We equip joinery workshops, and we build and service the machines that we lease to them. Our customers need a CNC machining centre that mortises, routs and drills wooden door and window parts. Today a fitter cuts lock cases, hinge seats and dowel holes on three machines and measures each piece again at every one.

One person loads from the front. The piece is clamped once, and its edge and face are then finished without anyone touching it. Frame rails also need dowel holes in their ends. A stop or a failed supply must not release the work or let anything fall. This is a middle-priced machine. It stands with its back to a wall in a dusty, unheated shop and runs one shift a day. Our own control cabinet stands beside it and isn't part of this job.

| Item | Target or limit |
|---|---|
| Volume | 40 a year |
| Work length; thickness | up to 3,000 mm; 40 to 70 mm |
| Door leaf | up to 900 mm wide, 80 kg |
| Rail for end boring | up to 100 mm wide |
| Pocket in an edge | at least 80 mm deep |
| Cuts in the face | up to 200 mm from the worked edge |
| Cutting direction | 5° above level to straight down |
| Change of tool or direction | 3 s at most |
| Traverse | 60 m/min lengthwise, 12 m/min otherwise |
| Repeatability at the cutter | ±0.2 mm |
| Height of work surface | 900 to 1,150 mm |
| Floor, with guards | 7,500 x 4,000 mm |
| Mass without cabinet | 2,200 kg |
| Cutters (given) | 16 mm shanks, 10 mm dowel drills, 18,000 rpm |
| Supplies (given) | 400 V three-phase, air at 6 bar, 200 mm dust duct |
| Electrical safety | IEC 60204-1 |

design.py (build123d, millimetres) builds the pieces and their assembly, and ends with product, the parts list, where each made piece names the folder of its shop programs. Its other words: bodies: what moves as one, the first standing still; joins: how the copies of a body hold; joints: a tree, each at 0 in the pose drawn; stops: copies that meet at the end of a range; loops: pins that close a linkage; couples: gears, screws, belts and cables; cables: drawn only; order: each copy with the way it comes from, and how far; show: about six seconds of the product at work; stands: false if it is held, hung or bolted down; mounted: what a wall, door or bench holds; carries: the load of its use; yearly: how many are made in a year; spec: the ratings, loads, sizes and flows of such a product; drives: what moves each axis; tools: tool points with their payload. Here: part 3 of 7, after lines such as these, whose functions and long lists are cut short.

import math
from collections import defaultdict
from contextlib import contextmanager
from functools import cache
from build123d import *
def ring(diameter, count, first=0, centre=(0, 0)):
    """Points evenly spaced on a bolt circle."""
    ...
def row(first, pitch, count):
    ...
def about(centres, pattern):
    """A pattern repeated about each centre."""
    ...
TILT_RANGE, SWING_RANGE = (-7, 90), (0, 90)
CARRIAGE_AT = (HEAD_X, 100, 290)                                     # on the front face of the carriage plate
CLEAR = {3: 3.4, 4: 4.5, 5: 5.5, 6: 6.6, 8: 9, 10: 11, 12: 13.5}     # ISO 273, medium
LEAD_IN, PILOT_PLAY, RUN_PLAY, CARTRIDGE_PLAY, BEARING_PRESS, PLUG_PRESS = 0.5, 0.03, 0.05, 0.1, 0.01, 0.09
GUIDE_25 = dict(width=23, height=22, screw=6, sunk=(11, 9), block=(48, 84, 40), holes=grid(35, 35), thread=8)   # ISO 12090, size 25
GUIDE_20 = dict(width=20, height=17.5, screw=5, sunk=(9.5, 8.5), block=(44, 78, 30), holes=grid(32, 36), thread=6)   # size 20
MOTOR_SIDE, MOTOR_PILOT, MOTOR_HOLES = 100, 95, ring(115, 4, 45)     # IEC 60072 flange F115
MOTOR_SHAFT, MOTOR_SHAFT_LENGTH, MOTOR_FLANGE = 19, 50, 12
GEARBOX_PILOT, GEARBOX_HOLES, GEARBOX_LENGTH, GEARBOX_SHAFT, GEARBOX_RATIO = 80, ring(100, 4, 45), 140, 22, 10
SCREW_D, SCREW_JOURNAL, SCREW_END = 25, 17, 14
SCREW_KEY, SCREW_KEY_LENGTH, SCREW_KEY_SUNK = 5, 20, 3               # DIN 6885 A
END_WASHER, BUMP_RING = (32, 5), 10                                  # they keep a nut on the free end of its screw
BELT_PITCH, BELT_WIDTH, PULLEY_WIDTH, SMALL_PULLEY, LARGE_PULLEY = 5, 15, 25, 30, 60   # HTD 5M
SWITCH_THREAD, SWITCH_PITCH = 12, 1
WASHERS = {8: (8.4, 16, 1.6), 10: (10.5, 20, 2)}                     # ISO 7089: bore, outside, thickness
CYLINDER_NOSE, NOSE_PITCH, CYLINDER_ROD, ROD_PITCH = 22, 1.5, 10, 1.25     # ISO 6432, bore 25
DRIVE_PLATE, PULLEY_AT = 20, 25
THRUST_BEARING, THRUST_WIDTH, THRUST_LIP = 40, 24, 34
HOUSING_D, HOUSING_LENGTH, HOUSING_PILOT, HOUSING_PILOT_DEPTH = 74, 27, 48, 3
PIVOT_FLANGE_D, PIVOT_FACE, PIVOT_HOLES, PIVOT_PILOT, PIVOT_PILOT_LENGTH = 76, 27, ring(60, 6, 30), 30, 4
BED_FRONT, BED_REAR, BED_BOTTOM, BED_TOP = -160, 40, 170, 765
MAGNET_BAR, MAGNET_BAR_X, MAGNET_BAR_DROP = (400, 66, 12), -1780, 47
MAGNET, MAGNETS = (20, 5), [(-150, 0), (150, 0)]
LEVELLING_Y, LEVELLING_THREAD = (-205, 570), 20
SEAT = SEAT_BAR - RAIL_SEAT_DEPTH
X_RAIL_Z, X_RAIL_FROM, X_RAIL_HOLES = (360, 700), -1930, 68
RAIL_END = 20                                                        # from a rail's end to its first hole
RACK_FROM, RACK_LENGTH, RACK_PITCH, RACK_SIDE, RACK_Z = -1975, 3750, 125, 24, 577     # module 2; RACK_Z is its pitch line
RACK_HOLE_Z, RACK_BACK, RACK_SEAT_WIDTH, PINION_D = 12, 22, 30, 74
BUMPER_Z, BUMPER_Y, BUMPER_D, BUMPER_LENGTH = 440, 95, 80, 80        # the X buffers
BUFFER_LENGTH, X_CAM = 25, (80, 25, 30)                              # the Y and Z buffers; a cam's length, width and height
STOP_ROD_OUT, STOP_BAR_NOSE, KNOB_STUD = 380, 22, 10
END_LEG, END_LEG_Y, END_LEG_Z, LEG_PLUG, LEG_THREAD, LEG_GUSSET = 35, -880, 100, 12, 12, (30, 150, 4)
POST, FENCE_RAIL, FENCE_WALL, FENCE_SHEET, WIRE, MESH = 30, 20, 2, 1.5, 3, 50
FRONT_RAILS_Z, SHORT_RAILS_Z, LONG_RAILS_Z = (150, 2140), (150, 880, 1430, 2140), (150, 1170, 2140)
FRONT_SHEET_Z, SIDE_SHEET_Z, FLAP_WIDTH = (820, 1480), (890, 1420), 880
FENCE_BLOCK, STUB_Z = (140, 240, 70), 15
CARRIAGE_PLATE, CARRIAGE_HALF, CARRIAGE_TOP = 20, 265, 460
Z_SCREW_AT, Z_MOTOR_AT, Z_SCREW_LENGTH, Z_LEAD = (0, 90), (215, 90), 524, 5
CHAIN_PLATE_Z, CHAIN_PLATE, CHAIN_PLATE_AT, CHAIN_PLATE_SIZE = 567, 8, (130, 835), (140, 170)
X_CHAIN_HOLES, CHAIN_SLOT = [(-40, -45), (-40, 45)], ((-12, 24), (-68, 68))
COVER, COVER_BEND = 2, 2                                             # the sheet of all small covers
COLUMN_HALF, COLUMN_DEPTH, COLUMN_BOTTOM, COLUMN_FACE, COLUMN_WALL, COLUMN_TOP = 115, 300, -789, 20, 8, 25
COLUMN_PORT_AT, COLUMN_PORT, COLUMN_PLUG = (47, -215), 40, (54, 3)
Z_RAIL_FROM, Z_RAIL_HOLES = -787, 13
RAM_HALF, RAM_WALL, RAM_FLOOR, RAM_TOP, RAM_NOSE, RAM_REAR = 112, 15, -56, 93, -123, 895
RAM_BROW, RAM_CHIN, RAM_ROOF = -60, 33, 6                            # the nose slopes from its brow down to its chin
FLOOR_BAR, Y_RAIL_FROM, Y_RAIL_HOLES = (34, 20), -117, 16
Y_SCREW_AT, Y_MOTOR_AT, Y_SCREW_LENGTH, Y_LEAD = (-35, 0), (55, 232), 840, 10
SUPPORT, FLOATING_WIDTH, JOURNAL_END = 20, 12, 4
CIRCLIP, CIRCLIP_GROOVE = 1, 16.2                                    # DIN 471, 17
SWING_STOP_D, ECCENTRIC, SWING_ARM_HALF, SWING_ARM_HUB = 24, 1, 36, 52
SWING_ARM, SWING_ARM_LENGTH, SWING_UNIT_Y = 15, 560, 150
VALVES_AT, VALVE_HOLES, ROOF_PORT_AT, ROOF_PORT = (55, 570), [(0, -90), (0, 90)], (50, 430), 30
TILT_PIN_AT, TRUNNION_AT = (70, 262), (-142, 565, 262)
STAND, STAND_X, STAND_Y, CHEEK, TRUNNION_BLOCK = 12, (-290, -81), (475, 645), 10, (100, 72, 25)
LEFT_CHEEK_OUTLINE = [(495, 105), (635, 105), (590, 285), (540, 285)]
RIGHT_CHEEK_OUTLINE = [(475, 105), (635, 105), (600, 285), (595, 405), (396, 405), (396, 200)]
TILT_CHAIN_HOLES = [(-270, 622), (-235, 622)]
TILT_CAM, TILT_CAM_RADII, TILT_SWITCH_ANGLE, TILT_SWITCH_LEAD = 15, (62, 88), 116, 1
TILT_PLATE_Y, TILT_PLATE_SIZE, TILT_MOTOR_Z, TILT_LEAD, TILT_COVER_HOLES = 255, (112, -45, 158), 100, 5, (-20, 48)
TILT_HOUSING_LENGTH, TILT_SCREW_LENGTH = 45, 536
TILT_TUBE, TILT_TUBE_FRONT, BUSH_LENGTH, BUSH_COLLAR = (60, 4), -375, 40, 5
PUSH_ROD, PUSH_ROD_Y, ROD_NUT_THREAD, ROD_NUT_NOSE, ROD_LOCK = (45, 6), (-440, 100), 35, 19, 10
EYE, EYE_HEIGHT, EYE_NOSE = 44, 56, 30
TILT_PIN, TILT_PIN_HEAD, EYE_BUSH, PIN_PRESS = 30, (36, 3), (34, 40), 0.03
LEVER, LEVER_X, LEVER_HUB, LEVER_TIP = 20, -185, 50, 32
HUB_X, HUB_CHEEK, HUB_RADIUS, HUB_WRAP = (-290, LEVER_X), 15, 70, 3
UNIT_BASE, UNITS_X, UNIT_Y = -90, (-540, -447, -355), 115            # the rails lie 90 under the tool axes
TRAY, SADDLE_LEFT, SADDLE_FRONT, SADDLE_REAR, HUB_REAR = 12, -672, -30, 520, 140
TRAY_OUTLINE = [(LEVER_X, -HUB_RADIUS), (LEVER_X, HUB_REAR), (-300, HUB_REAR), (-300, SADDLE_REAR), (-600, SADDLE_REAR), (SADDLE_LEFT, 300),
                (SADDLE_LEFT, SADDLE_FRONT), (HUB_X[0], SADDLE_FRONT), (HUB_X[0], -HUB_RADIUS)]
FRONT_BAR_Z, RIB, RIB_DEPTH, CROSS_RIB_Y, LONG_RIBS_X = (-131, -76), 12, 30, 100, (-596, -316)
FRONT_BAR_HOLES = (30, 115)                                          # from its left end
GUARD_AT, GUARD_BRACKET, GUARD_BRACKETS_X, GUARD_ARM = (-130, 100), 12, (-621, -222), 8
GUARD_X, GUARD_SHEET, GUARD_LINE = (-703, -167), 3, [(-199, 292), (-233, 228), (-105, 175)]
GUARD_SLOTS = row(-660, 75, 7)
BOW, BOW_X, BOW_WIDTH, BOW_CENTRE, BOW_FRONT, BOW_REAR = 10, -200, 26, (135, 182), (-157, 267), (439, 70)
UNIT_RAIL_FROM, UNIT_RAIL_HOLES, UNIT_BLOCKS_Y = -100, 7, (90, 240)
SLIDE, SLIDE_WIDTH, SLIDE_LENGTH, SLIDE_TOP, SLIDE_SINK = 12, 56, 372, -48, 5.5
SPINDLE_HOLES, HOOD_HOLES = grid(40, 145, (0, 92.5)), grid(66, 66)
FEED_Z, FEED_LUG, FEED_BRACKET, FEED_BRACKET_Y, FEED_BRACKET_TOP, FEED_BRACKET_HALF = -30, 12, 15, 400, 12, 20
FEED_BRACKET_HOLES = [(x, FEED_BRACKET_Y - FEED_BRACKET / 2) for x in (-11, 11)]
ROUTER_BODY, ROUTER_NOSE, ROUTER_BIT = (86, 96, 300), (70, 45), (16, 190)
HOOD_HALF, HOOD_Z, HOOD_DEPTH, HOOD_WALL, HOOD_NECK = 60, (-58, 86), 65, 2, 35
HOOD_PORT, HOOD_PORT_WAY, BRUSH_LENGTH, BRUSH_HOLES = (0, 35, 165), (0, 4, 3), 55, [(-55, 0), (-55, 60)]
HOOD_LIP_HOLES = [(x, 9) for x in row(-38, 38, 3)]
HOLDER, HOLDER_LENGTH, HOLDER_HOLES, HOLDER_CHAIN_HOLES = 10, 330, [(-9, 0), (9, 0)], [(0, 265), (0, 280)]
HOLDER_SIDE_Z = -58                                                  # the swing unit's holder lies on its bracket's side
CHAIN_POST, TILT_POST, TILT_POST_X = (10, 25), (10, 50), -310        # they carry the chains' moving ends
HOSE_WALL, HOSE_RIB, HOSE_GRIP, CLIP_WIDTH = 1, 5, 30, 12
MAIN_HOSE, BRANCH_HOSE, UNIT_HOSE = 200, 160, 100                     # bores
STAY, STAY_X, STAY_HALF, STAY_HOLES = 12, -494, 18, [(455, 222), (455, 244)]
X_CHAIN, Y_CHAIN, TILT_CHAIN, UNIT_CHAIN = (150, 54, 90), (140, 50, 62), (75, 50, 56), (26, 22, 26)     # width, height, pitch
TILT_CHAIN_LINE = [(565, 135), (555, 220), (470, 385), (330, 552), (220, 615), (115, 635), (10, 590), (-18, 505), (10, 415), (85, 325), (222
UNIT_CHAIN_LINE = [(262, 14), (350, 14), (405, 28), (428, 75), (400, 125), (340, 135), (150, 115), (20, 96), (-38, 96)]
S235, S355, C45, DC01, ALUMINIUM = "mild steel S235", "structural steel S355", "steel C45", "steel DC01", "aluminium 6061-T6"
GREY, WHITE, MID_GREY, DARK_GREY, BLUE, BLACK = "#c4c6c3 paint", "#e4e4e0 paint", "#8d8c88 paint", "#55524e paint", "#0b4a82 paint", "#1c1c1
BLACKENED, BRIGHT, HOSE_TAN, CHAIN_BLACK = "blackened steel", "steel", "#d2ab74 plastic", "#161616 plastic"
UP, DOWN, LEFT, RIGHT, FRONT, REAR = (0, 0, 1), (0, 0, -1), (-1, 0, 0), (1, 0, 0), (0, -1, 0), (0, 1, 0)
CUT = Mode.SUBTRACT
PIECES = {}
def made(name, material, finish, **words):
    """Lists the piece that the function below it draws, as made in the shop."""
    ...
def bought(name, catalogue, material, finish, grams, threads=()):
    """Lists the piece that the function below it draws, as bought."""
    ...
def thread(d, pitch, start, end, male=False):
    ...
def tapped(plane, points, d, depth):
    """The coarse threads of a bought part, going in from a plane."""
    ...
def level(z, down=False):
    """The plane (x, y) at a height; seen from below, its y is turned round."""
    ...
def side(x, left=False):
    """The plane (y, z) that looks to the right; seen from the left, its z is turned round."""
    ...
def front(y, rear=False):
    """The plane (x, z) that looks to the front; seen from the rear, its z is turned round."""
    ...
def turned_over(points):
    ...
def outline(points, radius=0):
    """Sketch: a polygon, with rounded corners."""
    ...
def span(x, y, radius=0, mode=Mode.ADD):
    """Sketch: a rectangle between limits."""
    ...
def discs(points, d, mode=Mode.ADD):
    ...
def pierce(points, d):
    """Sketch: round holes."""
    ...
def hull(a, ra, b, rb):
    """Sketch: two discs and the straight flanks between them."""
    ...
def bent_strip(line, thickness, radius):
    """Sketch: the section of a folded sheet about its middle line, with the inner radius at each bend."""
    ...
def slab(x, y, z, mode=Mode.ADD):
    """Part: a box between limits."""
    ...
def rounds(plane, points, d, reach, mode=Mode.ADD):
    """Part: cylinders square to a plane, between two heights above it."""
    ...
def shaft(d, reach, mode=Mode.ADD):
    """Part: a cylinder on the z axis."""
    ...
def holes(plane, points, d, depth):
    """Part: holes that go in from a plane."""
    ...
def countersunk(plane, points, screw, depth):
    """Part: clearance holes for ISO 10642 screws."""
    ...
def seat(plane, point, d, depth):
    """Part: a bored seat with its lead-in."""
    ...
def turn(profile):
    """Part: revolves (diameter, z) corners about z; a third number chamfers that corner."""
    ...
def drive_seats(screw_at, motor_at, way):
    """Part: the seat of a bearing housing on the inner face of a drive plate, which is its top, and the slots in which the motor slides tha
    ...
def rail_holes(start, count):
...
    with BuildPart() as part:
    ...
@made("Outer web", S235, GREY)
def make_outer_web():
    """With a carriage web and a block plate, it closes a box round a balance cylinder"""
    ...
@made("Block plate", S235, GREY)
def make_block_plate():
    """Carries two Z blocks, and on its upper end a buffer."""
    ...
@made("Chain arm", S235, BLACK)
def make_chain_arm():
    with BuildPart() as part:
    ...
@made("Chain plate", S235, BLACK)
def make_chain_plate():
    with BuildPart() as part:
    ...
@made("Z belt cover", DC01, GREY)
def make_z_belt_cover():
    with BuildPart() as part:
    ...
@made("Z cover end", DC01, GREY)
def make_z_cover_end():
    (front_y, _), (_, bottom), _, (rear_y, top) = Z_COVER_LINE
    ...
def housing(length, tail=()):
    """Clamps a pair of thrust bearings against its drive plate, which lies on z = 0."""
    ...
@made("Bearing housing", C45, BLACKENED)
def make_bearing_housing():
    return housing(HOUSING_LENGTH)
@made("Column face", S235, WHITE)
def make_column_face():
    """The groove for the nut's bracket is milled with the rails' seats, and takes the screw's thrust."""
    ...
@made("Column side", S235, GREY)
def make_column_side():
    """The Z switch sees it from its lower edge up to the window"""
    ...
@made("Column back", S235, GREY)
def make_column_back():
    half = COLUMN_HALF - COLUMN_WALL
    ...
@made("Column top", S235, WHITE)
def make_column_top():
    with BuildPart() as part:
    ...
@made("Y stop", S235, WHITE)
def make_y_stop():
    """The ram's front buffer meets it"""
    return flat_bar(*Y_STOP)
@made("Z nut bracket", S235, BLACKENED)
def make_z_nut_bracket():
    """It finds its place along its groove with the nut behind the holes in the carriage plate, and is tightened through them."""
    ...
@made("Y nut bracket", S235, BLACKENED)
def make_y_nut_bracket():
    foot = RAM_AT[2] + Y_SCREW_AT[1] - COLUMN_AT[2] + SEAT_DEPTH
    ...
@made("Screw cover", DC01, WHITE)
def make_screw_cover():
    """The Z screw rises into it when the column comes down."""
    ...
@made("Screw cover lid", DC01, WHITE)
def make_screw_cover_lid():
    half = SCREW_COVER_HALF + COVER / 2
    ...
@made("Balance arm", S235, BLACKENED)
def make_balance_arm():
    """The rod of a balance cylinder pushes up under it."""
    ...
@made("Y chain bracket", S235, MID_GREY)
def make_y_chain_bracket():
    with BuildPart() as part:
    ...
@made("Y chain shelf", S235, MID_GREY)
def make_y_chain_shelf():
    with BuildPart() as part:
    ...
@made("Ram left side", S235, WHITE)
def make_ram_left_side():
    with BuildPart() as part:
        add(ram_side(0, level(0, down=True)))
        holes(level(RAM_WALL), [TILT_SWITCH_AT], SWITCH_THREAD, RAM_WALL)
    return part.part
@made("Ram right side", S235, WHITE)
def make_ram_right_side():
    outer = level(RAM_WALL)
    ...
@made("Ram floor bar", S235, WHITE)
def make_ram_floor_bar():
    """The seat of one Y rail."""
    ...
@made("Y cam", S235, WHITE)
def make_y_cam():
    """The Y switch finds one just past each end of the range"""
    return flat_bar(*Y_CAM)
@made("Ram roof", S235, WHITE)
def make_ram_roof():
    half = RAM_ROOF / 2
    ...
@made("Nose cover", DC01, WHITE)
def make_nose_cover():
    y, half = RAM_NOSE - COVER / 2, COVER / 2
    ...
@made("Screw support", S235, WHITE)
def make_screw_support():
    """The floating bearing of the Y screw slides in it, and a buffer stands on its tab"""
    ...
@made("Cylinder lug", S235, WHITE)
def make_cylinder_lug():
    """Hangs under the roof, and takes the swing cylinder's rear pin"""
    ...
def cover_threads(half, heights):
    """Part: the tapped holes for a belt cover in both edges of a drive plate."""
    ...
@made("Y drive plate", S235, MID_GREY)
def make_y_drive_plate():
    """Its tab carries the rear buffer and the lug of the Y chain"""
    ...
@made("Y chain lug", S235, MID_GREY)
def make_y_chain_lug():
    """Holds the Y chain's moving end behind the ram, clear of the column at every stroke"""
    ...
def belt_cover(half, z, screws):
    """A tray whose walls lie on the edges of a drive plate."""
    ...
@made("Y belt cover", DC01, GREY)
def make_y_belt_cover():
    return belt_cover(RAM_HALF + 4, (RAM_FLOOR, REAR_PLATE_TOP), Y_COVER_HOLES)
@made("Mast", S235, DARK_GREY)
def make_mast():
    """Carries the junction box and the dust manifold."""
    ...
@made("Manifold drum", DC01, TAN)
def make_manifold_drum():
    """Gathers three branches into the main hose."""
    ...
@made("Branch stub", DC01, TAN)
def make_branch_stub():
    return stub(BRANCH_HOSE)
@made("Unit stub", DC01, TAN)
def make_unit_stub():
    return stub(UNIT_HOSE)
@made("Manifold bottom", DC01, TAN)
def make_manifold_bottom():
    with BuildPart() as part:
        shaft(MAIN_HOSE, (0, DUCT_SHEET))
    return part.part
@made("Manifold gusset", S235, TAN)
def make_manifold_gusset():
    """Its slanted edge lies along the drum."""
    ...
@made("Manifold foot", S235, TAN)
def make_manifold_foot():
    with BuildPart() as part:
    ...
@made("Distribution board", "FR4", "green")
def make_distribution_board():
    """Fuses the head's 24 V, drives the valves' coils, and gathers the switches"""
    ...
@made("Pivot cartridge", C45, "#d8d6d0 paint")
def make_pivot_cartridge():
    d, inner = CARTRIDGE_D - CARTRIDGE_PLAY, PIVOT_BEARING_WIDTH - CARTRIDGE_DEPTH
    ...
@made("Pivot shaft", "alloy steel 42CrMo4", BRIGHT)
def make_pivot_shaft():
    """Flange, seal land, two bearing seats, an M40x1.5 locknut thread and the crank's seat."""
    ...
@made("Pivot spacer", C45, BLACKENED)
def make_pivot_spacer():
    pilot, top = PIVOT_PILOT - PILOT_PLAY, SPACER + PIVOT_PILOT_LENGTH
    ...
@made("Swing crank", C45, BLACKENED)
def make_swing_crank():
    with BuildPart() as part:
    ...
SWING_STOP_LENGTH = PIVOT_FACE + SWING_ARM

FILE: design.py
@made("Swing stop", C45, BLACKENED)
def make_swing_stop():
    """Its screw is off its centre: turning it sets the arm's end of travel."""
    with BuildPart() as part:
        shaft(SWING_STOP_D, (0, SWING_STOP_LENGTH))
        holes(level(SWING_STOP_LENGTH), [(ECCENTRIC, 0)], CLEAR[10], SWING_STOP_LENGTH)
    return part.part


def unit_seat(places):
    """Sketch: the holes for tool units; each place turns (across, along) of a unit into the sketch's own coordinates."""
    for place in places:
        pierce([place(0, y) for y in rail_holes(UNIT_RAIL_FROM, UNIT_RAIL_HOLES)], 5)
        pierce([place(*p) for p in FEED_BRACKET_HOLES], CLEAR[6])
        pierce([place(*p) for p in SPINDLE_HOLES], 14)  # a key reaches the spindle's screws through these


@made("Swing arm", ALUMINIUM, "#6b3f2c paint")
def make_swing_arm():
    hub, half = SWING_ARM_HUB, SWING_ARM_HALF
    with BuildPart() as part:
        with BuildSketch():
            outline([(0, -hub), (140, -hub), (185, -half), (SWING_ARM_LENGTH, -half), (SWING_ARM_LENGTH, half), (185, half), (140, hub), (0, hub)])
            Circle(hub)
            pierce(PIVOT_HOLES, CLEAR[8])
            unit_seat([lambda across, along: (SWING_UNIT_Y + along, across)])
        extrude(amount=SWING_ARM)
        seat(level(0, down=True), (0, 0), PIVOT_PILOT, SWING_ARM)
    return part.part


# ================================================================ Tilt drive; its pieces lie about the trunnion, the rod pointing to -y
@made("Stand base", S235, MID_GREY)
def make_stand_base():
    with BuildPart() as part:
        with BuildSketch():
            span(STAND_X, STAND_Y, 4)
            pierce(TILT_CHAIN_HOLES, 6)
        extrude(amount=STAND)
    return part.part


def stand_cheek(points):
    with BuildPart() as part:
        with BuildSketch():
            outline(points)
            fillet(vertices().filter_by(lambda v: v.Y > points[0][1]), 10)
            pierce([TRUNNION_AT[1:]], 12)
        extrude(amount=CHEEK)
    return part.part


@made("Left cheek", S235, MID_GREY)
def make_left_cheek():
    return stand_cheek(LEFT_CHEEK_OUTLINE)


@made("Right cheek", S235, DARK_GREY)
def make_right_cheek():
    return stand_cheek(RIGHT_CHEEK_OUTLINE)


TILT_BORE = TILT_TUBE[0] - 2 * TILT_TUBE[1]
TILT_TUBE_LENGTH = TILT_PLATE_Y - TILT_HOUSING_LENGTH - TILT_TUBE_FRONT


@made("Tilt housing", S355, MID_GREY)
def make_tilt_housing():
    pilot, end = TILT_BORE - 0.4, -TILT_HOUSING_LENGTH - 8
    return housing(TILT_HOUSING_LENGTH, [(pilot, -TILT_HOUSING_LENGTH), (pilot, end, 1), (THRUST_LIP, end)])


@made("Tilt tube", S235, MID_GREY)
def make_tilt_tube():
    with BuildPart() as part:
        shaft(TILT_TUBE[0], (0, TILT_TUBE_LENGTH))
        shaft(TILT_BORE, (0, TILT_TUBE_LENGTH), CUT)
    return part.part


@made("Trunnion block", S235, MID_GREY)
def make_trunnion_block():
    width, height, thickness = TRUNNION_BLOCK
    wall = (width - TILT_TUBE[0]) / 2
    with BuildPart() as part:
        with BuildSketch():
            Rectangle(width, height)
            pierce([(0, 0)], TILT_TUBE[0] + 0.2)
        extrude(amount=thickness)
        holes(side(width / 2), [(0, thickness / 2)], 10, wall + 1)
        holes(side(-width / 2, left=True), [(0, -thickness / 2)], 10, wall + 1)
    return part.part


@made("Rod bush", "phosphor bronze", "bronze")
def make_rod_bush():
    d = TILT_BORE - 0.1
    with BuildPart() as part:
        turn([(PUSH_ROD[0], -BUSH_COLLAR, LEAD_IN), (TILT_TUBE[0], -BUSH_COLLAR, LEAD_IN), (TILT_TUBE[0], 0), (d, 0), (d, BUSH_LENGTH, 1), (PUSH_ROD[0], BUSH_LENGTH, LEAD_IN)])
    return part.part


PUSH_ROD_LENGTH = PUSH_ROD_Y[1] - PUSH_ROD_Y[0]


@made("Push rod", S355, "chrome")
def make_push_rod():
    """The tilt screw's nut is screwed into its rear end, M35x1.5, and locked by a set screw."""
    d, bore, end = PUSH_ROD[0] - RUN_PLAY, PUSH_ROD[0] - 2 * PUSH_ROD[1], PUSH_ROD_LENGTH
    with BuildPart() as part:
        turn([(bore, 0), (d, 0, LEAD_IN), (d, end, 1), (ROD_NUT_THREAD, end), (ROD_NUT_THREAD, end - ROD_NUT_NOSE - 6), (bore, end - ROD_NUT_NOSE - 6)])
        holes(side(d / 2), [(0, end - ROD_LOCK)], 5, d / 2)
    return part.part


TILT_PIN_Y = TILT_PIN_AT[0] - TRUNNION_AT[1]


@made("Rod eye", S235, "#b4b6b4 paint")
def make_rod_eye():
    with BuildPart() as part:
        slab((-EYE_NOSE, PUSH_ROD_Y[0] - TILT_PIN_Y), (-EYE_HEIGHT / 2, EYE_HEIGHT / 2), (0, EYE))
        seat(level(EYE), (0, 0), EYE_BUSH[0], EYE)
    return part.part


TILT_PIN_LENGTH = LEVER + 1 + EYE + 0.3


@made("Tilt pin", "alloy steel 42CrMo4", BRIGHT)
def make_tilt_pin():
    """It is pressed through the lever up to its head; the eye runs on it under a washer."""
    (head, height), tight, free = TILT_PIN_HEAD, TILT_PIN + PIN_PRESS, TILT_PIN - RUN_PLAY
    with BuildPart() as part:
        turn([(0, -height), (head, -height, LEAD_IN), (head, 0), (tight, 0), (tight, LEVER), (free, LEVER), (free, TILT_PIN_LENGTH, LEAD_IN), (0, TILT_PIN_LENGTH)])
        holes(level(TILT_PIN_LENGTH), [(0, 0)], 8, 22)
    return part.part


@made("Tilt drive plate", S235, MID_GREY)
def make_tilt_drive_plate():
    half, z = TILT_PLATE_SIZE[0] / 2, TILT_PLATE_SIZE[1:]
    with BuildPart() as part:
        with BuildSketch():
            span((-half, half), z, 3)
        extrude(amount=DRIVE_PLATE)
        drive_seats((0, 0), (0, TILT_MOTOR_Z), REAR)
        cover_threads(half, TILT_COVER_HOLES)
    return part.part


@made("Tilt belt cover", DC01, MID_GREY)
def make_tilt_belt_cover():
    return belt_cover(TILT_PLATE_SIZE[0] / 2, TILT_PLATE_SIZE[1:], TILT_COVER_HOLES)


@made("Tilt lever", S355, BLACK)
def make_tilt_lever():
    """It is welded all round to the saddle's hub, so the pivot's screws carry no torque."""
    with BuildPart() as part:
        with BuildSketch():
            hull((0, 0), LEVER_HUB, TILT_PIN_AT, LEVER_TIP)
            pierce(PIVOT_HOLES, CLEAR[8])
            pierce([TILT_PIN_AT], TILT_PIN)
        extrude(amount=LEVER)
        seat(level(LEVER), (0, 0), PIVOT_PILOT, LEVER)
    return part.part


@made("Tilt cam", S235, BLACK)
def make_tilt_cam():
    """The tilt switch sees it over the whole range, and loses it just past each end"""
    ends = (TILT_SWITCH_ANGLE - TILT_RANGE[1] - TILT_SWITCH_LEAD, TILT_SWITCH_ANGLE - TILT_RANGE[0] + TILT_SWITCH_LEAD)
    inner, outer = TILT_CAM_RADII
    with BuildPart() as part:
        with BuildSketch():
            outline([(0, 0), *(ring(4 * outer, 1, angle)[0] for angle in (ends[0], sum(ends) / 2, ends[1]))])
            Circle(outer, mode=Mode.INTERSECT)
            Circle(inner, mode=CUT)
        extrude(amount=TILT_CAM)
    return part.part


# ================================================================ Saddle: one weldment about the tilt axis
@made("Saddle tray", S235, MID_GREY)
def make_saddle_tray():
    with BuildPart() as part:
        with BuildSketch():
            outline(TRAY_OUTLINE)
            unit_seat([lambda across, along, x=x: (x + across, UNIT_Y + along) for x in UNITS_X])
        extrude(amount=TRAY)
    return part.part


def flat_bar(length, height, thickness):
    with BuildPart() as part:
        with BuildSketch():
            span((0, length), (0, height))
        extrude(amount=thickness)
    return part.part


@made("Front bar", S235, MID_GREY)
def make_front_bar():
    height = FRONT_BAR_Z[1] - FRONT_BAR_Z[0]
    with BuildPart() as part:
        add(flat_bar(HUB_X[0] - SADDLE_LEFT, height, RIB))
        holes(level(RIB), [(x, height - 8) for x in FRONT_BAR_HOLES], CLEAR[5], RIB)
    return part.part


@made("Cross rib", S235, MID_GREY)
def make_cross_rib():
    return flat_bar(LEVER_X - SADDLE_LEFT, RIB_DEPTH, RIB)


@made("Long rib", S235, MID_GREY)
def make_long_rib():
    return flat_bar(SADDLE_REAR - CROSS_RIB_Y - RIB, RIB_DEPTH, RIB)


def hub_cheek(points, d):
    r = HUB_RADIUS
    with BuildPart() as part:
        with BuildSketch():
            outline([(-r, UNIT_BASE), (HUB_REAR, UNIT_BASE), (HUB_REAR, -40), (40, r), (-r, r)])
            fillet(vertices().sort_by_distance((-r, r))[0], r)
            pierce(points, d)
        extrude(amount=HUB_CHEEK)
    return part.part


@made("Inner hub cheek", S235, MID_GREY)
def make_inner_hub_cheek():
    return hub_cheek(PIVOT_HOLES, CLEAR[8])


@made("Outer hub cheek", S235, MID_GREY)
def make_outer_hub_cheek():
    return hub_cheek([(0, 0)], 84)  # a key reaches the pivot's screws through it


@made("Hub wrap", S235, MID_GREY)
def make_hub_wrap():
    r = HUB_RADIUS - HUB_WRAP / 2
    with BuildPart() as part:
        with BuildSketch(Plane.YZ):
            bent_strip([(-r, UNIT_BASE), (-r, r), (40, r)], HUB_WRAP, HUB_RADIUS - HUB_WRAP)
        extrude(amount=HUB_X[1] - HUB_X[0] - 2 * HUB_CHEEK)
    return part.part


@made("Outer guard bracket", S235, BLACK)
def make_outer_guard_bracket():
    y, z = GUARD_AT
    with BuildPart() as part:
        with BuildSketch():
            outline([(-5, UNIT_BASE), (75, UNIT_BASE), (25, 25), (y - 3, z + 20), (y - 22, z - 2)])
            fillet(vertices().filter_by(lambda v: v.Y > 0), 10)
            pierce([GUARD_AT], 8)
        extrude(amount=GUARD_BRACKET)
    return part.part


@made("Inner guard bracket", S235, MID_GREY)
def make_inner_guard_bracket():
    with BuildPart() as part:
        with BuildSketch():
            hull((-40, 32), 24, GUARD_AT, 16)
            pierce([(0, 0)], 2 * HUB_RADIUS)
            pierce([GUARD_AT], 8)
        extrude(amount=GUARD_BRACKET)
    return part.part


@made("Branch stay", S235, MID_GREY)
def make_branch_stay():
    """Keeps the weight of the hoses off the hoods"""
    y, top = STAY_HOLES[1][0], STAY_HOLES[1][1] + 10
    with BuildPart() as part:
        with BuildSketch():
            span((y - STAY_HALF, y + STAY_HALF), (UNIT_BASE, top))
            pierce(STAY_HOLES, 6)
        extrude(amount=STAY)
    return part.part


TILT_END_AT = TILT_CHAIN_LINE[-1]
TILT_END_HOLES = about([TILT_END_AT], [(0, -14), (0, 14)])


@made("Tilt chain post", S235, MID_GREY)
def make_tilt_chain_post():
    """Carries the tilt chain's moving end"""
    (thickness, width), (y, z) = TILT_POST, TILT_END_AT
    with BuildPart() as part:
        with BuildSketch():
            span((y - width / 2, y + width / 2), (UNIT_BASE, z + width / 2))
        extrude(amount=thickness)
        countersunk(level(0, down=True), turned_over(TILT_END_HOLES), 6, thickness)
    return part.part


# ================================================================ Guard, about its hinge on the saddle
BOW_ON_GUARD = (BOW_FRONT[0] - GUARD_AT[0], BOW_FRONT[1] - GUARD_AT[1])
GUARD_ARMS_X = (GUARD_BRACKETS_X[0] - 1 - GUARD_ARM, GUARD_BRACKETS_X[1] + GUARD_BRACKET + 1)


def guard_face(a, b):
    """The plane on the front or lower face of one leg of the guard; y runs from a to b."""
    way = (Vector(0, *b) - Vector(0, *a)).normalized()
    return Plane((0, *a), x_dir=RIGHT, z_dir=Vector(RIGHT).cross(way)).offset(GUARD_SHEET / 2)


@made("Guard plate", S235, WHITE)
def make_guard_plate():
    """A strip with slots for the chip curtain, and the deck behind it."""
    strip, deck = guard_face(*GUARD_LINE[1::-1]), guard_face(*GUARD_LINE[:0:-1])
    depth = math.dist(*GUARD_LINE[1:])
    with BuildPart() as part:
        with BuildSketch(side(GUARD_X[0])):
            bent_strip(GUARD_LINE, GUARD_SHEET, GUARD_SHEET)
        extrude(amount=GUARD_X[1] - GUARD_X[0])
        with BuildSketch(strip):
            with Locations(*[(x, math.dist(*GUARD_LINE[:2]) - 16) for x in GUARD_SLOTS]):
                SlotOverall(20, 6)
        extrude(amount=-GUARD_SHEET, mode=CUT)
        with BuildSketch(deck):
            outline([(GUARD_X[0], 0), (GUARD_ARMS_X[0] - 6, 0), (GUARD_X[0], depth - 20)])
            span((GUARD_ARMS_X[1] + GUARD_ARM, GUARD_X[1]), (0, depth - 35))
        extrude(amount=-GUARD_SHEET, mode=CUT)
    return part.part


@made("Guard arm", S235, GREY)
def make_guard_arm():
    deck = guard_face(*GUARD_LINE[:0:-1])
    rear, nose = (tuple(deck.from_local_coords((0, along, 0)))[1:] for along in (0, math.dist(*GUARD_LINE[1:]) - 20))
    with BuildPart() as part:
        with BuildSketch():
            outline([nose, (nose[0], nose[1] - 8), (-48, 105), (-16, -16), (16, -16), (30, 150), (-18, 188), rear])
            fillet(vertices().filter_by(lambda v: v.X > -60), 12)
            pierce([(0, 0), BOW_ON_GUARD], 10)
        extrude(amount=GUARD_ARM)
    return part.part


@made("Guard bow", S235, WHITE)
def make_guard_bow():
    """Links the guard to the ram, over the tilt lever."""
    radius = BOW_REAR[0] - BOW_CENTRE[0]
    knee = (BOW_REAR[0], BOW_CENTRE[1])
    with BuildPart() as part:
        with BuildSketch():
            with BuildLine(mode=Mode.PRIVATE) as line:
                ThreePointArc(BOW_FRONT, (BOW_CENTRE[0], BOW_CENTRE[1] + radius), knee)
            SlotArc(line.wire(), BOW_WIDTH)
            span((knee[0] - BOW_WIDTH / 2, knee[0] + BOW_WIDTH / 2), (BOW_REAR[1], knee[1]))
            discs([BOW_FRONT, BOW_REAR], 40)
            pierce([BOW_FRONT], 8)
            pierce([BOW_REAR], 12)
        extrude(amount=BOW)
    return part.part


BOW_POST, BOW_POST_D = -BOW_X - BOW - 1 - RAM_HALF, 32


@made("Bow post", S355, WHITE)
def make_bow_post():
    with BuildPart() as part:
        turn([(0, 0), (BOW_POST_D, 0, 1), (BOW_POST_D, BOW_POST, 1), (0, BOW_POST)])
        holes(level(BOW_POST), [(0, 0)], 10, 24)
    return part.part


# ================================================================ Tool units
SLIDE_HOLES = about([(0, y) for y in UNIT_BLOCKS_Y], GUIDE_20["holes"])

@made("Feed slide", S235, BLACKENED)
def make_feed_slide():
    with BuildPart() as part:
        with BuildSketch():
            span((-SLIDE_WIDTH / 2, SLIDE_WIDTH / 2), (0, SLIDE_LENGTH), 3)
            pierce(SLIDE_HOLES, CLEAR[5])
            pierce(SPINDLE_HOLES, CLEAR[6])
        extrude(amount=SLIDE)
        holes(level(SLIDE), SLIDE_HOLES, 10, SLIDE_SINK)
    return part.part


@made("Feed lug", S235, BLACKENED, threads=[thread(CYLINDER_ROD, ROD_PITCH, (0, 0, 0), (0, 0, FEED_LUG))])
def make_feed_lug():
    with BuildPart() as part:
        with BuildSketch():
            span((-16, 16), (SLIDE_TOP - FEED_Z, 16))
            chamfer(vertices().group_by(Axis.Y)[-1], 6)
            pierce([(0, 0)], CYLINDER_ROD)
        extrude(amount=FEED_LUG)
    return part.part


@made("Feed bracket", S235, BLACKENED)
def make_feed_bracket():
    half, middle = FEED_BRACKET_HALF, FEED_BRACKET / 2
    with BuildPart() as part:
        with BuildSketch():
            span((-half, half), (UNIT_BASE, FEED_BRACKET_TOP))
            pierce([(0, FEED_Z)], CYLINDER_NOSE)
        extrude(amount=FEED_BRACKET)
        holes(front(UNIT_BASE), [(x, middle) for x, _ in FEED_BRACKET_HOLES], 6, 16)
        holes(front(FEED_BRACKET_TOP, rear=True), [(x, -middle) for x, _ in HOLDER_HOLES], 5, 14)
        holes(side(-half, left=True), [(HOLDER_SIDE_Z + x, -middle) for x, _ in HOLDER_HOLES], 5, 14)
    return part.part


@made("Chain holder", ALUMINIUM, MID_GREY)
def make_chain_holder():
    with BuildPart() as part:
        with BuildSketch():
            span((-17, 17), (-8, HOLDER_LENGTH), 3)
            pierce(HOLDER_HOLES, CLEAR[5])
            pierce(HOLDER_CHAIN_HOLES, 4)
        extrude(amount=HOLDER)
    return part.part


# Where a unit's chain ends, and the post that carries that end: on the slide of a saddle unit, or out from the swing unit's
HOLDER_Y, UNIT_END_HOLES = FEED_BRACKET_Y - FEED_BRACKET / 2, [(-7, 0), (7, 0)]
UNIT_END_Y, UNIT_END_RISE = UNIT_CHAIN_LINE[-1][0] - (UNIT_CHAIN[1] + CHAIN_POST[1]) / 2 - 2, HOLDER + UNIT_CHAIN_LINE[-1][1] - UNIT_CHAIN[1] / 2


def chain_post(height):
    """Its top is z = 0."""
    thickness, width = CHAIN_POST
    with BuildPart() as part:
        slab((-width / 2, width / 2), (-thickness / 2, thickness / 2), (-height, 0))
        holes(level(0), UNIT_END_HOLES, 4, 12)
    return part.part


@made("Chain post", S235, BLACKENED)
def make_chain_post():
    return chain_post(FEED_BRACKET_TOP + UNIT_END_RISE - SLIDE_TOP)


@made("Swing chain post", S235, BLACKENED)
def make_swing_chain_post():
    return chain_post(FEED_BRACKET_HALF + UNIT_END_RISE - SLIDE_WIDTH / 2)


HOOD_SPIGOT = Plane(HOOD_PORT, x_dir=RIGHT, z_dir=HOOD_PORT_WAY)
HOOD_ROOF = HOOD_SPIGOT.offset(-HOOD_NECK)
ROOF_LINE = [(-HOOD_DEPTH, HOOD_Z[1]), *(tuple(HOOD_ROOF.from_local_coords((0, along, -HOOD_WALL / 2)))[1:] for along in (-62, 60))]
BACK_LINE = [(-HOOD_DEPTH, HOOD_Z[0] + HOOD_WALL / 2), (-HOOD_WALL / 2, HOOD_Z[0] + HOOD_WALL / 2), (-HOOD_WALL / 2, HOOD_Z[1])]


def hood_strip(line):
    """Part: a folded strip between the hood's sides."""
    with BuildSketch(Plane.YZ, mode=Mode.PRIVATE) as section:
        bent_strip(line, HOOD_WALL, COVER_BEND)
    extrude(section.sketch, amount=HOOD_HALF - HOOD_WALL, both=True)


@made("Hood back", DC01, WHITE)
def make_hood_back():
    """The floor of the mouth round the tool, the wall on the spindle's face, and the underside of the duct."""
    knee, eaves = Vector(BACK_LINE[-1]), Vector(ROOF_LINE[-1])
    with BuildPart() as part:
        hood_strip([*BACK_LINE, eaves - (eaves - knee).normalized() * 0.8 * HOOD_WALL])
        holes(front(-HOOD_WALL), [(0, 0)], ROUTER_NOSE[0] + 1, HOOD_WALL)
        holes(front(-HOOD_WALL), HOOD_HOLES, CLEAR[5], HOOD_WALL)
    return part.part


@made("Hood roof", DC01, WHITE)
def make_hood_roof():
    lip, brow = (Vector(0, *p) for p in ROOF_LINE[:2])
    with BuildPart() as part:
        hood_strip(ROOF_LINE)
        rounds(Plane(lip, x_dir=RIGHT, z_dir=Vector(RIGHT).cross(brow - lip)), HOOD_LIP_HOLES, CLEAR[4], (-HOOD_WALL, HOOD_WALL), CUT)
        holes(HOOD_ROOF, [(0, 0)], UNIT_HOSE - 3 * HOOD_WALL, HOOD_WALL)
    return part.part


@made("Hood side", DC01, WHITE)
def make_hood_side():
    with BuildPart() as part:
        with BuildSketch():
            outline(BACK_LINE + ROOF_LINE[::-1], COVER_BEND)
            pierce(BRUSH_HOLES, CLEAR[4])
        extrude(amount=HOOD_WALL)
    return part.part


@made("Hood spigot", S235, WHITE)
def make_hood_spigot():
    with BuildPart() as part:
        shaft(UNIT_HOSE, (0, HOOD_NECK + HOSE_GRIP))
        shaft(UNIT_HOSE - 2 * HOOD_WALL, (0, HOOD_NECK + HOSE_GRIP), CUT)
    return part.part


# ================================================================ Standard parts; a screw's shank points to -z
HEADS = {3: (5.5, 2.5), 4: (7, 3), 5: (8.5, 4), 6: (10, 5), 8: (13, 6), 10: (16, 8)}     # ISO 4762: head, key
FLATS = {8: (13, 5.3), 10: (16, 6.4)}                                                    # ISO 4017: flats, head
SHOULDERS = {10: (16, 7, 8, 13), 12: (18, 9, 10, 16), 16: (24, 11, 12, 18)}              # ISO 7379: head, its height, thread, its length
COARSE = {8: 1.25, 10: 1.5, 12: 1.75}


def hexagon(flats, reach, mode=Mode.ADD):
    """Part: a hexagonal prism on the z axis."""
    with BuildSketch(level(reach[0]), mode=Mode.PRIVATE) as section:
        RegularPolygon(flats / 2, 6, major_radius=False)
    extrude(section.sketch, amount=reach[1] - reach[0], mode=mode)


@cache
def make_cap_screw(d, length):
    head, key = HEADS[d]
    with BuildPart() as part:
        turn([(0, -length), (d, -length), (d, 0), (head, 0), (head, d), (0, d)])
        hexagon(key, (0.45 * d, d), CUT)
    return part.part


@cache
def make_button_screw(d, length):
    head, height = {4: 7.6, 5: 9.5, 6: 10.5}[d], 0.55 * d
    with BuildPart() as part:
        turn([(0, -length), (d, -length), (d, 0), (head, 0), (0.9 * head, 0.4 * height), (0.45 * head, height), (0, height)])
        hexagon(d / 2 + 0.5, (0.4 * height, height), CUT)
    return part.part


@cache
def make_countersunk_screw(d, length):
    with BuildPart() as part:
        turn([(0, -length), (d, -length), (d, -0.62 * d), (2.24 * d, 0), (0, 0)])
        hexagon(d / 2 + 1, (-0.44 * d, 0), CUT)
    return part.part


@cache
def make_hexagon_bolt(d, length):
    with BuildPart() as part:
        shaft(d, (-length, 0))
        hexagon(FLATS[d][0], (0, FLATS[d][1]))
    return part.part


@cache
def make_set_screw(d, length):
    with BuildPart() as part:
        turn([(0, -length), (d, -length, 0.6), (d, 0), (0, 0)])
        hexagon(d / 2, (-3, 0), CUT)
    return part.part


@cache
def make_wood_screw(d, length):
    with BuildPart() as part:
        turn([(0, -length), (d, 1.2 * d - length), (d, -d / 2), (2 * d, 0), (0, 0)])
    return part.part


@cache
def make_shoulder_screw(d, length):
    """Its shoulder ends on z = 0."""
    head, height, screw, reach = SHOULDERS[d]
    with BuildPart() as part:
        turn([(0, -reach), (screw, -reach), (screw, 0), (d - RUN_PLAY, 0), (d - RUN_PLAY, length), (head, length), (head, length + height, 1), (0, length + height)])
        hexagon(d / 2, (length + height / 2, length + height), CUT)
    return part.part


def standard(name, catalogue):
    PIECES[name] = {"bought": catalogue}
    return cache


def nut(d, flats, height):
    with BuildPart() as part:
        hexagon(flats, (0, height))
        shaft(d, (0, height), CUT)
    return part.part


@standard("Levelling nut", "ISO4032 M20")
def make_levelling_nut():
    return nut(LEVELLING_THREAD, 30, 18)


@standard("Leg nut", "ISO4032 M12")
def make_leg_nut():
    return nut(LEG_THREAD, 18, 10.8)


@bought("Flange nut", "hexagon flange nut ISO 4161, M8", "steel", "zinc steel", 7, [thread(8, 1.25, (0, 0, 0), (0, 0, 8))])
def make_flange_nut():
    with BuildPart() as part:
        hexagon(13, (0, 8))
        shaft(17.9, (0, 1.5))
        shaft(8, (0, 8), CUT)
    return part.part


@standard("Rod nut", "ISO4035 M10x1.25")
def make_rod_nut():
    return nut(CYLINDER_ROD, 16, 5)


@standard("Strip nut", "ISO7040 M6")
def make_strip_nut():
    with BuildPart() as part:
        hexagon(10, (0, 5.2))
        shaft(9, (5.2, 7))
        shaft(6, (0, 7), CUT)
    return part.part


@bought("Nose nut", "cylinder nose nut M22x1.5", "steel", "zinc steel", 20, [thread(CYLINDER_NOSE, NOSE_PITCH, (0, 0, 0), (0, 0, 5))])
def make_nose_nut():
    return nut(CYLINDER_NOSE, 32, 5)


@bought("Switch nut", "proximity switch nut M12x1", "brass", "nickel", 4, [thread(SWITCH_THREAD, SWITCH_PITCH, (0, 0, 0), (0, 0, 4))])
def make_switch_nut():
    return nut(SWITCH_THREAD, 17, 4)


def sleeve(bore, d, reach):
    with BuildPart() as part:
        shaft(d, reach)
        shaft(bore, reach, CUT)
    return part.part


@standard("Board washer", "ISO7089 M8")
def make_board_washer():
    return sleeve(*WASHERS[8][:2], (0, WASHERS[8][2]))


@standard("Beam washer", "ISO7089 M10")
def make_beam_washer():
    return sleeve(*WASHERS[10][:2], (0, WASHERS[10][2]))


@standard("Floating inner ring", "BEARING 6203")
def make_floating_inner_ring():
    return sleeve(SCREW_JOURNAL, 24.4, (0, FLOATING_WIDTH))


@standard("Floating outer ring", "BEARING 6203")
def make_floating_outer_ring():
    return sleeve(24.5, THRUST_BEARING, (0, FLOATING_WIDTH))


@bought("Levelling foot", "levelling foot M20 x 90, base 80", "steel", "zinc steel", 750, [thread(LEVELLING_THREAD, 2.5, (0, 0, 26), (0, 0, 90), True)])
def make_levelling_foot():
    with BuildPart() as part:
        turn([(0, 0), (80, 0), (80, 6), (44, 14), (LEVELLING_THREAD, 14), (LEVELLING_THREAD, 90), (0, 90)])
        hexagon(30, (14, 26))
    return part.part


@bought("Leg foot", "levelling foot M12 x 140, base 45", "steel", "zinc steel", 190, [thread(LEG_THREAD, 1.75, (0, 0, 20), (0, 0, 140), True)])
def make_leg_foot():
    with BuildPart() as part:
        turn([(0, 0), (45, 0), (45, 5), (22, 12), (LEG_THREAD, 12), (LEG_THREAD, 140), (0, 140)])
        hexagon(14, (12, 20))
    return part.part


@bought("Stop knob", "ball knob DIN 319, 32, with an M6 stud", "PA6", "#151515 plastic", 22, [thread(6, 1, (0, 0, 0), (0, 0, KNOB_STUD), True)])
def make_stop_knob():
    with BuildPart() as part:
        with Locations((0, 0, -14)):
            Sphere(16)
        split(bisect_by=Plane.XY, keep=Keep.BOTTOM)
        shaft(6, (0, KNOB_STUD))
    return part.part


@bought("Circlip", "retaining ring DIN 471, 17 x 1", "spring steel", BLACKENED, 1)
def make_circlip():
    with BuildPart() as part:
        with BuildSketch():
            Circle(10.4)
            Circle(CIRCLIP_GROOVE / 2, mode=CUT)
            span((0, 11), (-1, 1), mode=CUT)
        extrude(amount=CIRCLIP)
    return part.part


@standard("Magnet", "MAGNET 20x5")
def make_magnet():
    with BuildPart() as part:
        shaft(MAGNET[0], (0, MAGNET[1]))
    return part.part


@bought("Buffer", "rubber buffer 40 x 25 with M8 stud", "rubber NR", "black rubber", 60, [thread(8, 1.25, (0, 0, 0), (0, 0, -18), True)])
def make_buffer():
    with BuildPart() as part:
        turn([(0, -18), (8, -18), (8, 0), (40, 0), (40, BUFFER_LENGTH, 3), (0, BUFFER_LENGTH)])
    return part.part


@bought("Bumper", f"cellular polyurethane buffer {BUMPER_D} x {BUMPER_LENGTH} with M12 stud, 800 J in 60 mm", "TPU", "#d8c9a0 plastic", 400, [thread(12, 1.75, (0, 0, 0), (0, 0, -18), True)])
def make_bumper():
    """The carriage at full speed brings 345 J, which presses it in by 50 with 18 kN."""
    with BuildPart() as part:
        turn([(0, -18), (12, -18), (12, 0), (BUMPER_D, 0), (BUMPER_D, BUMPER_LENGTH, 4), (0, BUMPER_LENGTH)])
    return part.part


@bought("Bump ring", f"polyurethane ring {SCREW_JOURNAL} x {END_WASHER[0]} x {BUMP_RING}, 90 Shore A", "TPU", "#b5412c plastic", 7)
def make_bump_ring():
    return sleeve(SCREW_JOURNAL, END_WASHER[0], (0, BUMP_RING))


@bought("End washer", f"countersunk shaft end washer {END_WASHER[0]} x {END_WASHER[1]}, for M8", "steel", BLACKENED, 25)
def make_end_washer():
    d, height = END_WASHER
    with BuildPart() as part:
        shaft(d, (0, height))
        countersunk(level(height), [(0, 0)], 8, height)
    return part.part


@bought("Eye bush", f"wrapped plain bearing ISO 3547, {TILT_PIN} x {EYE_BUSH[0]} x {EYE_BUSH[1]}, lined with PTFE", "steel", "bronze", 60)
def make_eye_bush():
    return sleeve(TILT_PIN, EYE_BUSH[0] + PIN_PRESS, (-EYE_BUSH[1] / 2, EYE_BUSH[1] / 2))


@bought("Column plug", "ribbed blanking plug for a hole of 40", "LDPE", "#2a2a2c plastic", 8)
def make_column_plug():
    (d, height), spigot = COLUMN_PLUG, COLUMN_PORT + PLUG_PRESS
    with BuildPart() as part:
        turn([(0, height), (d, height, 1.5), (d, 0), (spigot, 0), (spigot, -COLUMN_WALL, 1), (COLUMN_PORT - 5, -COLUMN_WALL), (COLUMN_PORT - 5, 0), (0, 0)])
    return part.part


@bought("Post cap", "ribbed tube plug 30 x 30 x 2", "LDPE", "#151515 plastic", 6)
def make_post_cap():
    bore = POST - 2 * FENCE_WALL + PLUG_PRESS
    with BuildPart() as part:
        with BuildSketch():
            RectangleRounded(POST + 4, POST + 4, 5)
        extrude(amount=8)
        with BuildSketch():
            RectangleRounded(bore, bore, FENCE_WALL + 0.1)
        extrude(amount=-15)
    return part.part


BLOCK_SCREW_Z = (STUB_Z + FENCE_BLOCK[2]) / 2


@bought("Fence block", "cast post foot 140 x 240 x 70 for 30 mm tube, with an M8 thread", "cast iron", BLACK, 6500,
        [thread(8, 1.25, (POST / 2 + 20, 0, BLOCK_SCREW_Z), (POST / 2, 0, BLOCK_SCREW_Z))])
def make_fence_block():
    width, length, height = FENCE_BLOCK
    with BuildPart() as part:
        with BuildSketch():
            RectangleRounded(width, length, 18)
        extrude(amount=height, taper=10)
        with BuildSketch(level(STUB_Z)):
            RectangleRounded(POST + 0.4, POST + 0.4, FENCE_WALL)
        extrude(amount=height, mode=CUT)
        rounds(Plane.YZ, [(0, BLOCK_SCREW_Z)], 8, (0, width), CUT)
        rounds(Plane.YZ, [(0, BLOCK_SCREW_Z)], 11, (POST / 2 + 20, width), CUT)
    return part.part


@bought("Work flap", f"strip curtain {FLAP_WIDTH} x 530, with its clip for 20 mm tube", "PVC", "#171717 plastic", 1500)
def make_work_flap():
    """About the middle of the rail that it is clipped to."""
    half, drop = FENCE_RAIL / 2, SHORT_RAILS_Z[2] - SIDE_SHEET_Z[0] - 20
    with BuildPart() as part:
        with BuildSketch(Plane.YZ):
            span((half, half + 2), (-drop, half + 2))
            span((1 - half, half), (half, half + 2))
            span((2, half), (-half - 2, -half))
        extrude(amount=FLAP_WIDTH / 2, both=True)
        with BuildSketch(front(half + 2)):
            with Locations(*[(x, -drop) for x in row(110 - FLAP_WIDTH / 2, 110, FLAP_WIDTH // 110 - 1)]):
                Rectangle(1, 2 * (drop - 40))
        extrude(amount=2, mode=CUT)
    return part.part


def grommet(size, radius, sheet):
    """A rubber channel round the edge of a hole in a sheet that lies under z = 0."""
    with BuildPart() as part:
        for grow, reach, mode in ((0, (-sheet, 0), Mode.ADD), (2.5, (0, 2), Mode.ADD), (1, (-sheet - 2, -sheet), Mode.ADD), (-2, (-sheet - 2, 2), CUT)):
            with BuildSketch(level(reach[0])):
                Circle(radius + grow) if size is None else RectangleRounded(size[0] + 2 * grow, size[1] + 2 * grow, radius + grow)
            extrude(amount=reach[1] - reach[0], mode=mode)
    return part.part


@bought("Roof grommet", f"open grommet for a {ROOF_PORT} hole in {RAM_ROOF} sheet", "rubber EPDM", "black rubber", 4)
def make_roof_grommet():
    return grommet(None, ROOF_PORT / 2, RAM_ROOF)


@bought("Slot liner", f"edge protection strip for {CHAIN_PLATE} sheet", "rubber EPDM", "black rubber", 14)
def make_slot_liner():
    return grommet([b - a for a, b in CHAIN_SLOT], 4, CHAIN_PLATE)


@bought("Earth lug", "ring terminal M8 for a 10 mm2 protective earth wire", "copper", "zinc steel", 8)
def make_earth_lug():
    with BuildPart() as part:
        with BuildSketch():
            hull((0, 0), 8, (0, -16), 4)
            pierce([(0, 0)], WASHERS[8][0])
        extrude(amount=2)
        rounds(front(0), [(0, 4)], 8, (16, 30))
    return part.part


@bought("Magnet bar", "tool bar 400", "aluminium", "#16306e paint", 850)
def make_magnet_bar():
    with BuildPart() as part:
        with BuildSketch():
            RectangleRounded(*MAGNET_BAR[:2], 3)
        extrude(amount=MAGNET_BAR[2])
        holes(level(0, down=True), MAGNETS, MAGNET[0] + 0.1, MAGNET[1])
    return part.part


LEVER_STUD = 20


@bought("Clamp lever", "adjustable clamping lever M8 x 20", "zinc", BLACK, 110, [thread(8, 1.25, (0, 0, 0), (0, 0, LEVER_STUD), True)])
def make_clamp_lever():
    """The tip of its stud is its origin."""
    top = LEVER_STUD + 30
    with BuildPart() as part:
        turn([(0, 0), (8, 0, 0.6), (8, LEVER_STUD), (14, LEVER_STUD), (19, LEVER_STUD + 10), (19, top, 2), (0, top)])
        with BuildSketch(Plane.XZ):
            hull((5, top - 8), 6, (74, top + 12), 4)
        extrude(amount=5, both=True)
    return part.part


# ================================================================ Rails, rack, screws and belts
SIZE_25, SIZE_20 = "profile rail guide, size 25, with sealed ball blocks", "profile rail guide, size 20, with sealed ball blocks"

def rail_section(guide, play=0, mode=Mode.ADD):
    """Sketch: a rail with its waist."""
    half, top, waist = guide["width"] / 2 + play, guide["height"] + play, 3
    right = [(half, 0), (half, 0.25 * top), (half - waist, 0.4 * top), (half - waist, 0.55 * top), (half, 0.7 * top), (half, top)]
    Polygon(*right, *[(-y, z) for y, z in right[::-1]], align=None, mode=mode)


def rail(guide, count):
    points, top = [(x, 0) for x in rail_holes(0, count)], level(guide["height"])
    with BuildPart() as part:
        with BuildSketch(Plane.YZ):
            rail_section(guide)
        extrude(amount=points[-1][0] + RAIL_END)
        holes(top, points, CLEAR[guide["screw"]], guide["height"])
        holes(top, points, *guide["sunk"])
    return part.part


def block(guide):
    """It runs along x, on a rail that stands on z = 0."""
    width, length, height = guide["block"]
    with BuildPart() as part:
        with BuildSketch(Plane.YZ):
            span((-width / 2, width / 2), (5, height))
            rail_section(guide, RUN_PLAY, CUT)
        extrude(amount=length / 2, both=True)
        holes(level(height), block_holes(guide), guide["screw"], guide["thread"])
    return part.part


def block_holes(guide):
    return [(along, across) for across, along in guide["holes"]]


def block_threads(guide):
    return tapped(level(guide["block"][2]), block_holes(guide), guide["screw"], guide["thread"])


@bought("X rail", SIZE_25, "steel", "#6f7072 paint", 13000)
def make_x_rail():
    return rail(GUIDE_25, X_RAIL_HOLES)


@bought("Z rail", SIZE_25, "steel", BRIGHT, 2450)
def make_z_rail():
    return rail(GUIDE_25, Z_RAIL_HOLES)


@bought("Y rail", SIZE_25, "steel", BRIGHT, 3000)
def make_y_rail():
    return rail(GUIDE_25, Y_RAIL_HOLES)


@bought("Guide block", SIZE_25, "steel", BLACKENED, 510, block_threads(GUIDE_25))
def make_guide_block():
    return block(GUIDE_25)


@bought("Feed rail", SIZE_20, "steel", BRIGHT, 880)
def make_feed_rail():
    return rail(GUIDE_20, UNIT_RAIL_HOLES)


@bought("Feed block", SIZE_20, "steel", BLACKENED, 300, block_threads(GUIDE_20))
def make_feed_block():
    return block(GUIDE_20)


RACK_SET = "rack and pinion set, module 2, 37 teeth, hardened and ground"
RACK_HOLES, RACK_SUNK = [(x, RACK_HOLE_Z) for x in row(RACK_PITCH / 2, RACK_PITCH, RACK_LENGTH // RACK_PITCH)], 7


@bought("Rack", RACK_SET, "steel", BLACKENED, 15300)
def make_rack():
    """It is screwed down on z = 0. Rack and pinion are drawn to their pitch line, y = 0, without teeth"""
    with BuildPart() as part:
        slab((0, RACK_LENGTH), (RUN_PLAY, RACK_BACK), (0, RACK_SIDE))
        holes(level(RACK_SIDE), RACK_HOLES, CLEAR[6], RACK_SIDE)
        holes(level(RACK_SIDE), RACK_HOLES, 11, RACK_SUNK)
    return part.part


def feather(d, reach, mode=Mode.ADD):
    """Part: a DIN 6885 key of 6 x 6 on the +x side of a shaft, or its way in a hub."""
    slab((0, d / 2 + (2.8 if mode == CUT else 2.5)), (-3, 3), reach, mode)


PINION_FROM = CARRIAGE_AT[1] + CARRIAGE_PLATE - BED_REAR - SEAT - RACK_SIDE


@bought("Pinion", RACK_SET, "steel", BLACKENED, 640)
def make_pinion():
    with BuildPart() as part:
        turn([(GEARBOX_SHAFT, 0, LEAD_IN), (PINION_D, 0, 1), (PINION_D, RACK_SIDE, 1), (GEARBOX_SHAFT, RACK_SIDE)])
        feather(GEARBOX_SHAFT, (0, RACK_SIDE), CUT)
    return part.part


@bought("Shaft washer", "shaft end washer 9 x 36 x 4", "steel", BLACKENED, 30)
def make_shaft_washer():
    return sleeve(CLEAR[8], 36, (0, 4))


GEARBOX, GEARBOX_MIDDLE, GEARBOX_BORE = "planetary gearbox, size 90, 10:1, 120 N m", -70, 42
GEARBOX_END, HUB_SCREW_Z = PINION_FROM + RACK_SIDE - LEAD_IN, 30 - GEARBOX_LENGTH


@bought("Gearbox housing", GEARBOX, "steel", "#1d2660 paint", 4200,
        tapped(level(0), GEARBOX_HOLES, 8, 15) + tapped(level(-GEARBOX_LENGTH, down=True), MOTOR_HOLES, 8, 18))
def make_gearbox_housing():
    rear = level(-GEARBOX_LENGTH, down=True)
    with BuildPart() as part:
        with BuildSketch(level(-20), level(-GEARBOX_LENGTH)):
            RectangleRounded(MOTOR_SIDE, MOTOR_SIDE, 5)
        extrude(amount=20)
        turn([(GEARBOX_BORE, 8), (GEARBOX_PILOT - PILOT_PLAY, 8, LEAD_IN), (GEARBOX_PILOT - PILOT_PLAY, -1), (90, -1), (90, 10 - GEARBOX_LENGTH), (GEARBOX_BORE, 10 - GEARBOX_LENGTH)])
        shaft(GEARBOX_BORE, (-GEARBOX_LENGTH, 8), CUT)
        seat(rear, (0, 0), MOTOR_PILOT, 4)
        holes(level(0), GEARBOX_HOLES, 8, 15)
        holes(rear, MOTOR_HOLES, 8, 18)
        holes(front(MOTOR_SIDE / 2, rear=True), [(0, -HUB_SCREW_Z)], 9, MOTOR_SIDE / 2)  # a key reaches the input's set screw
    return part.part


@bought("Gearbox output", GEARBOX, "steel", BRIGHT, 900, tapped(level(GEARBOX_END), [(0, 0)], 8, 20))
def make_gearbox_output():
    d = GEARBOX_BORE - RUN_PLAY
    with BuildPart() as part:
        turn([(0, GEARBOX_MIDDLE), (d, GEARBOX_MIDDLE), (d, PINION_FROM), (GEARBOX_SHAFT, PINION_FROM), (GEARBOX_SHAFT, GEARBOX_END, LEAD_IN), (0, GEARBOX_END)])
        feather(GEARBOX_SHAFT, (PINION_FROM, GEARBOX_END - 2))
        holes(level(GEARBOX_END), [(0, 0)], 8, 20)
    return part.part


@bought("Gearbox input", GEARBOX, "steel", BRIGHT, 450, [thread(5, 0.8, (GEARBOX_BORE / 2, 0, HUB_SCREW_Z), (MOTOR_SHAFT / 2, 0, HUB_SCREW_Z))])
def make_gearbox_input():
    start, end = 5 - GEARBOX_LENGTH, MOTOR_SHAFT_LENGTH - GEARBOX_LENGTH
    with BuildPart() as part:
        shaft(GEARBOX_BORE - RUN_PLAY, (start, GEARBOX_MIDDLE - RUN_PLAY))
        shaft(MOTOR_SHAFT, (start, end), CUT)
        feather(MOTOR_SHAFT, (start, end), CUT)
        holes(side(GEARBOX_BORE / 2), [(0, HUB_SCREW_Z)], 5, GEARBOX_BORE / 2)
    return part.part


SCREWS = {"Z": f"ball screw 25 x {Z_LEAD} with flanged nut, Z", "Y": f"ball screw 25 x {Y_LEAD} with flanged nut, Y", "Tilt": f"ball screw 25 x {TILT_LEAD} with threaded nut"}
LOCKNUT, BELT_MIDDLE = 13, PULLEY_AT + PULLEY_WIDTH / 2
SCREW_KEY_SEAT = Plane((SCREW_END / 2 - SCREW_KEY_SUNK, 0, BELT_MIDDLE), x_dir=UP, z_dir=RIGHT)
SCREW_THREAD = [thread(SCREW_JOURNAL, 1, (0, 0, HOUSING_PILOT_DEPTH), (0, 0, DRIVE_PLATE - 2), True)]


def tip_thread(length):
    return tapped(level(-length, down=True), [(0, 0)], 8, 20)
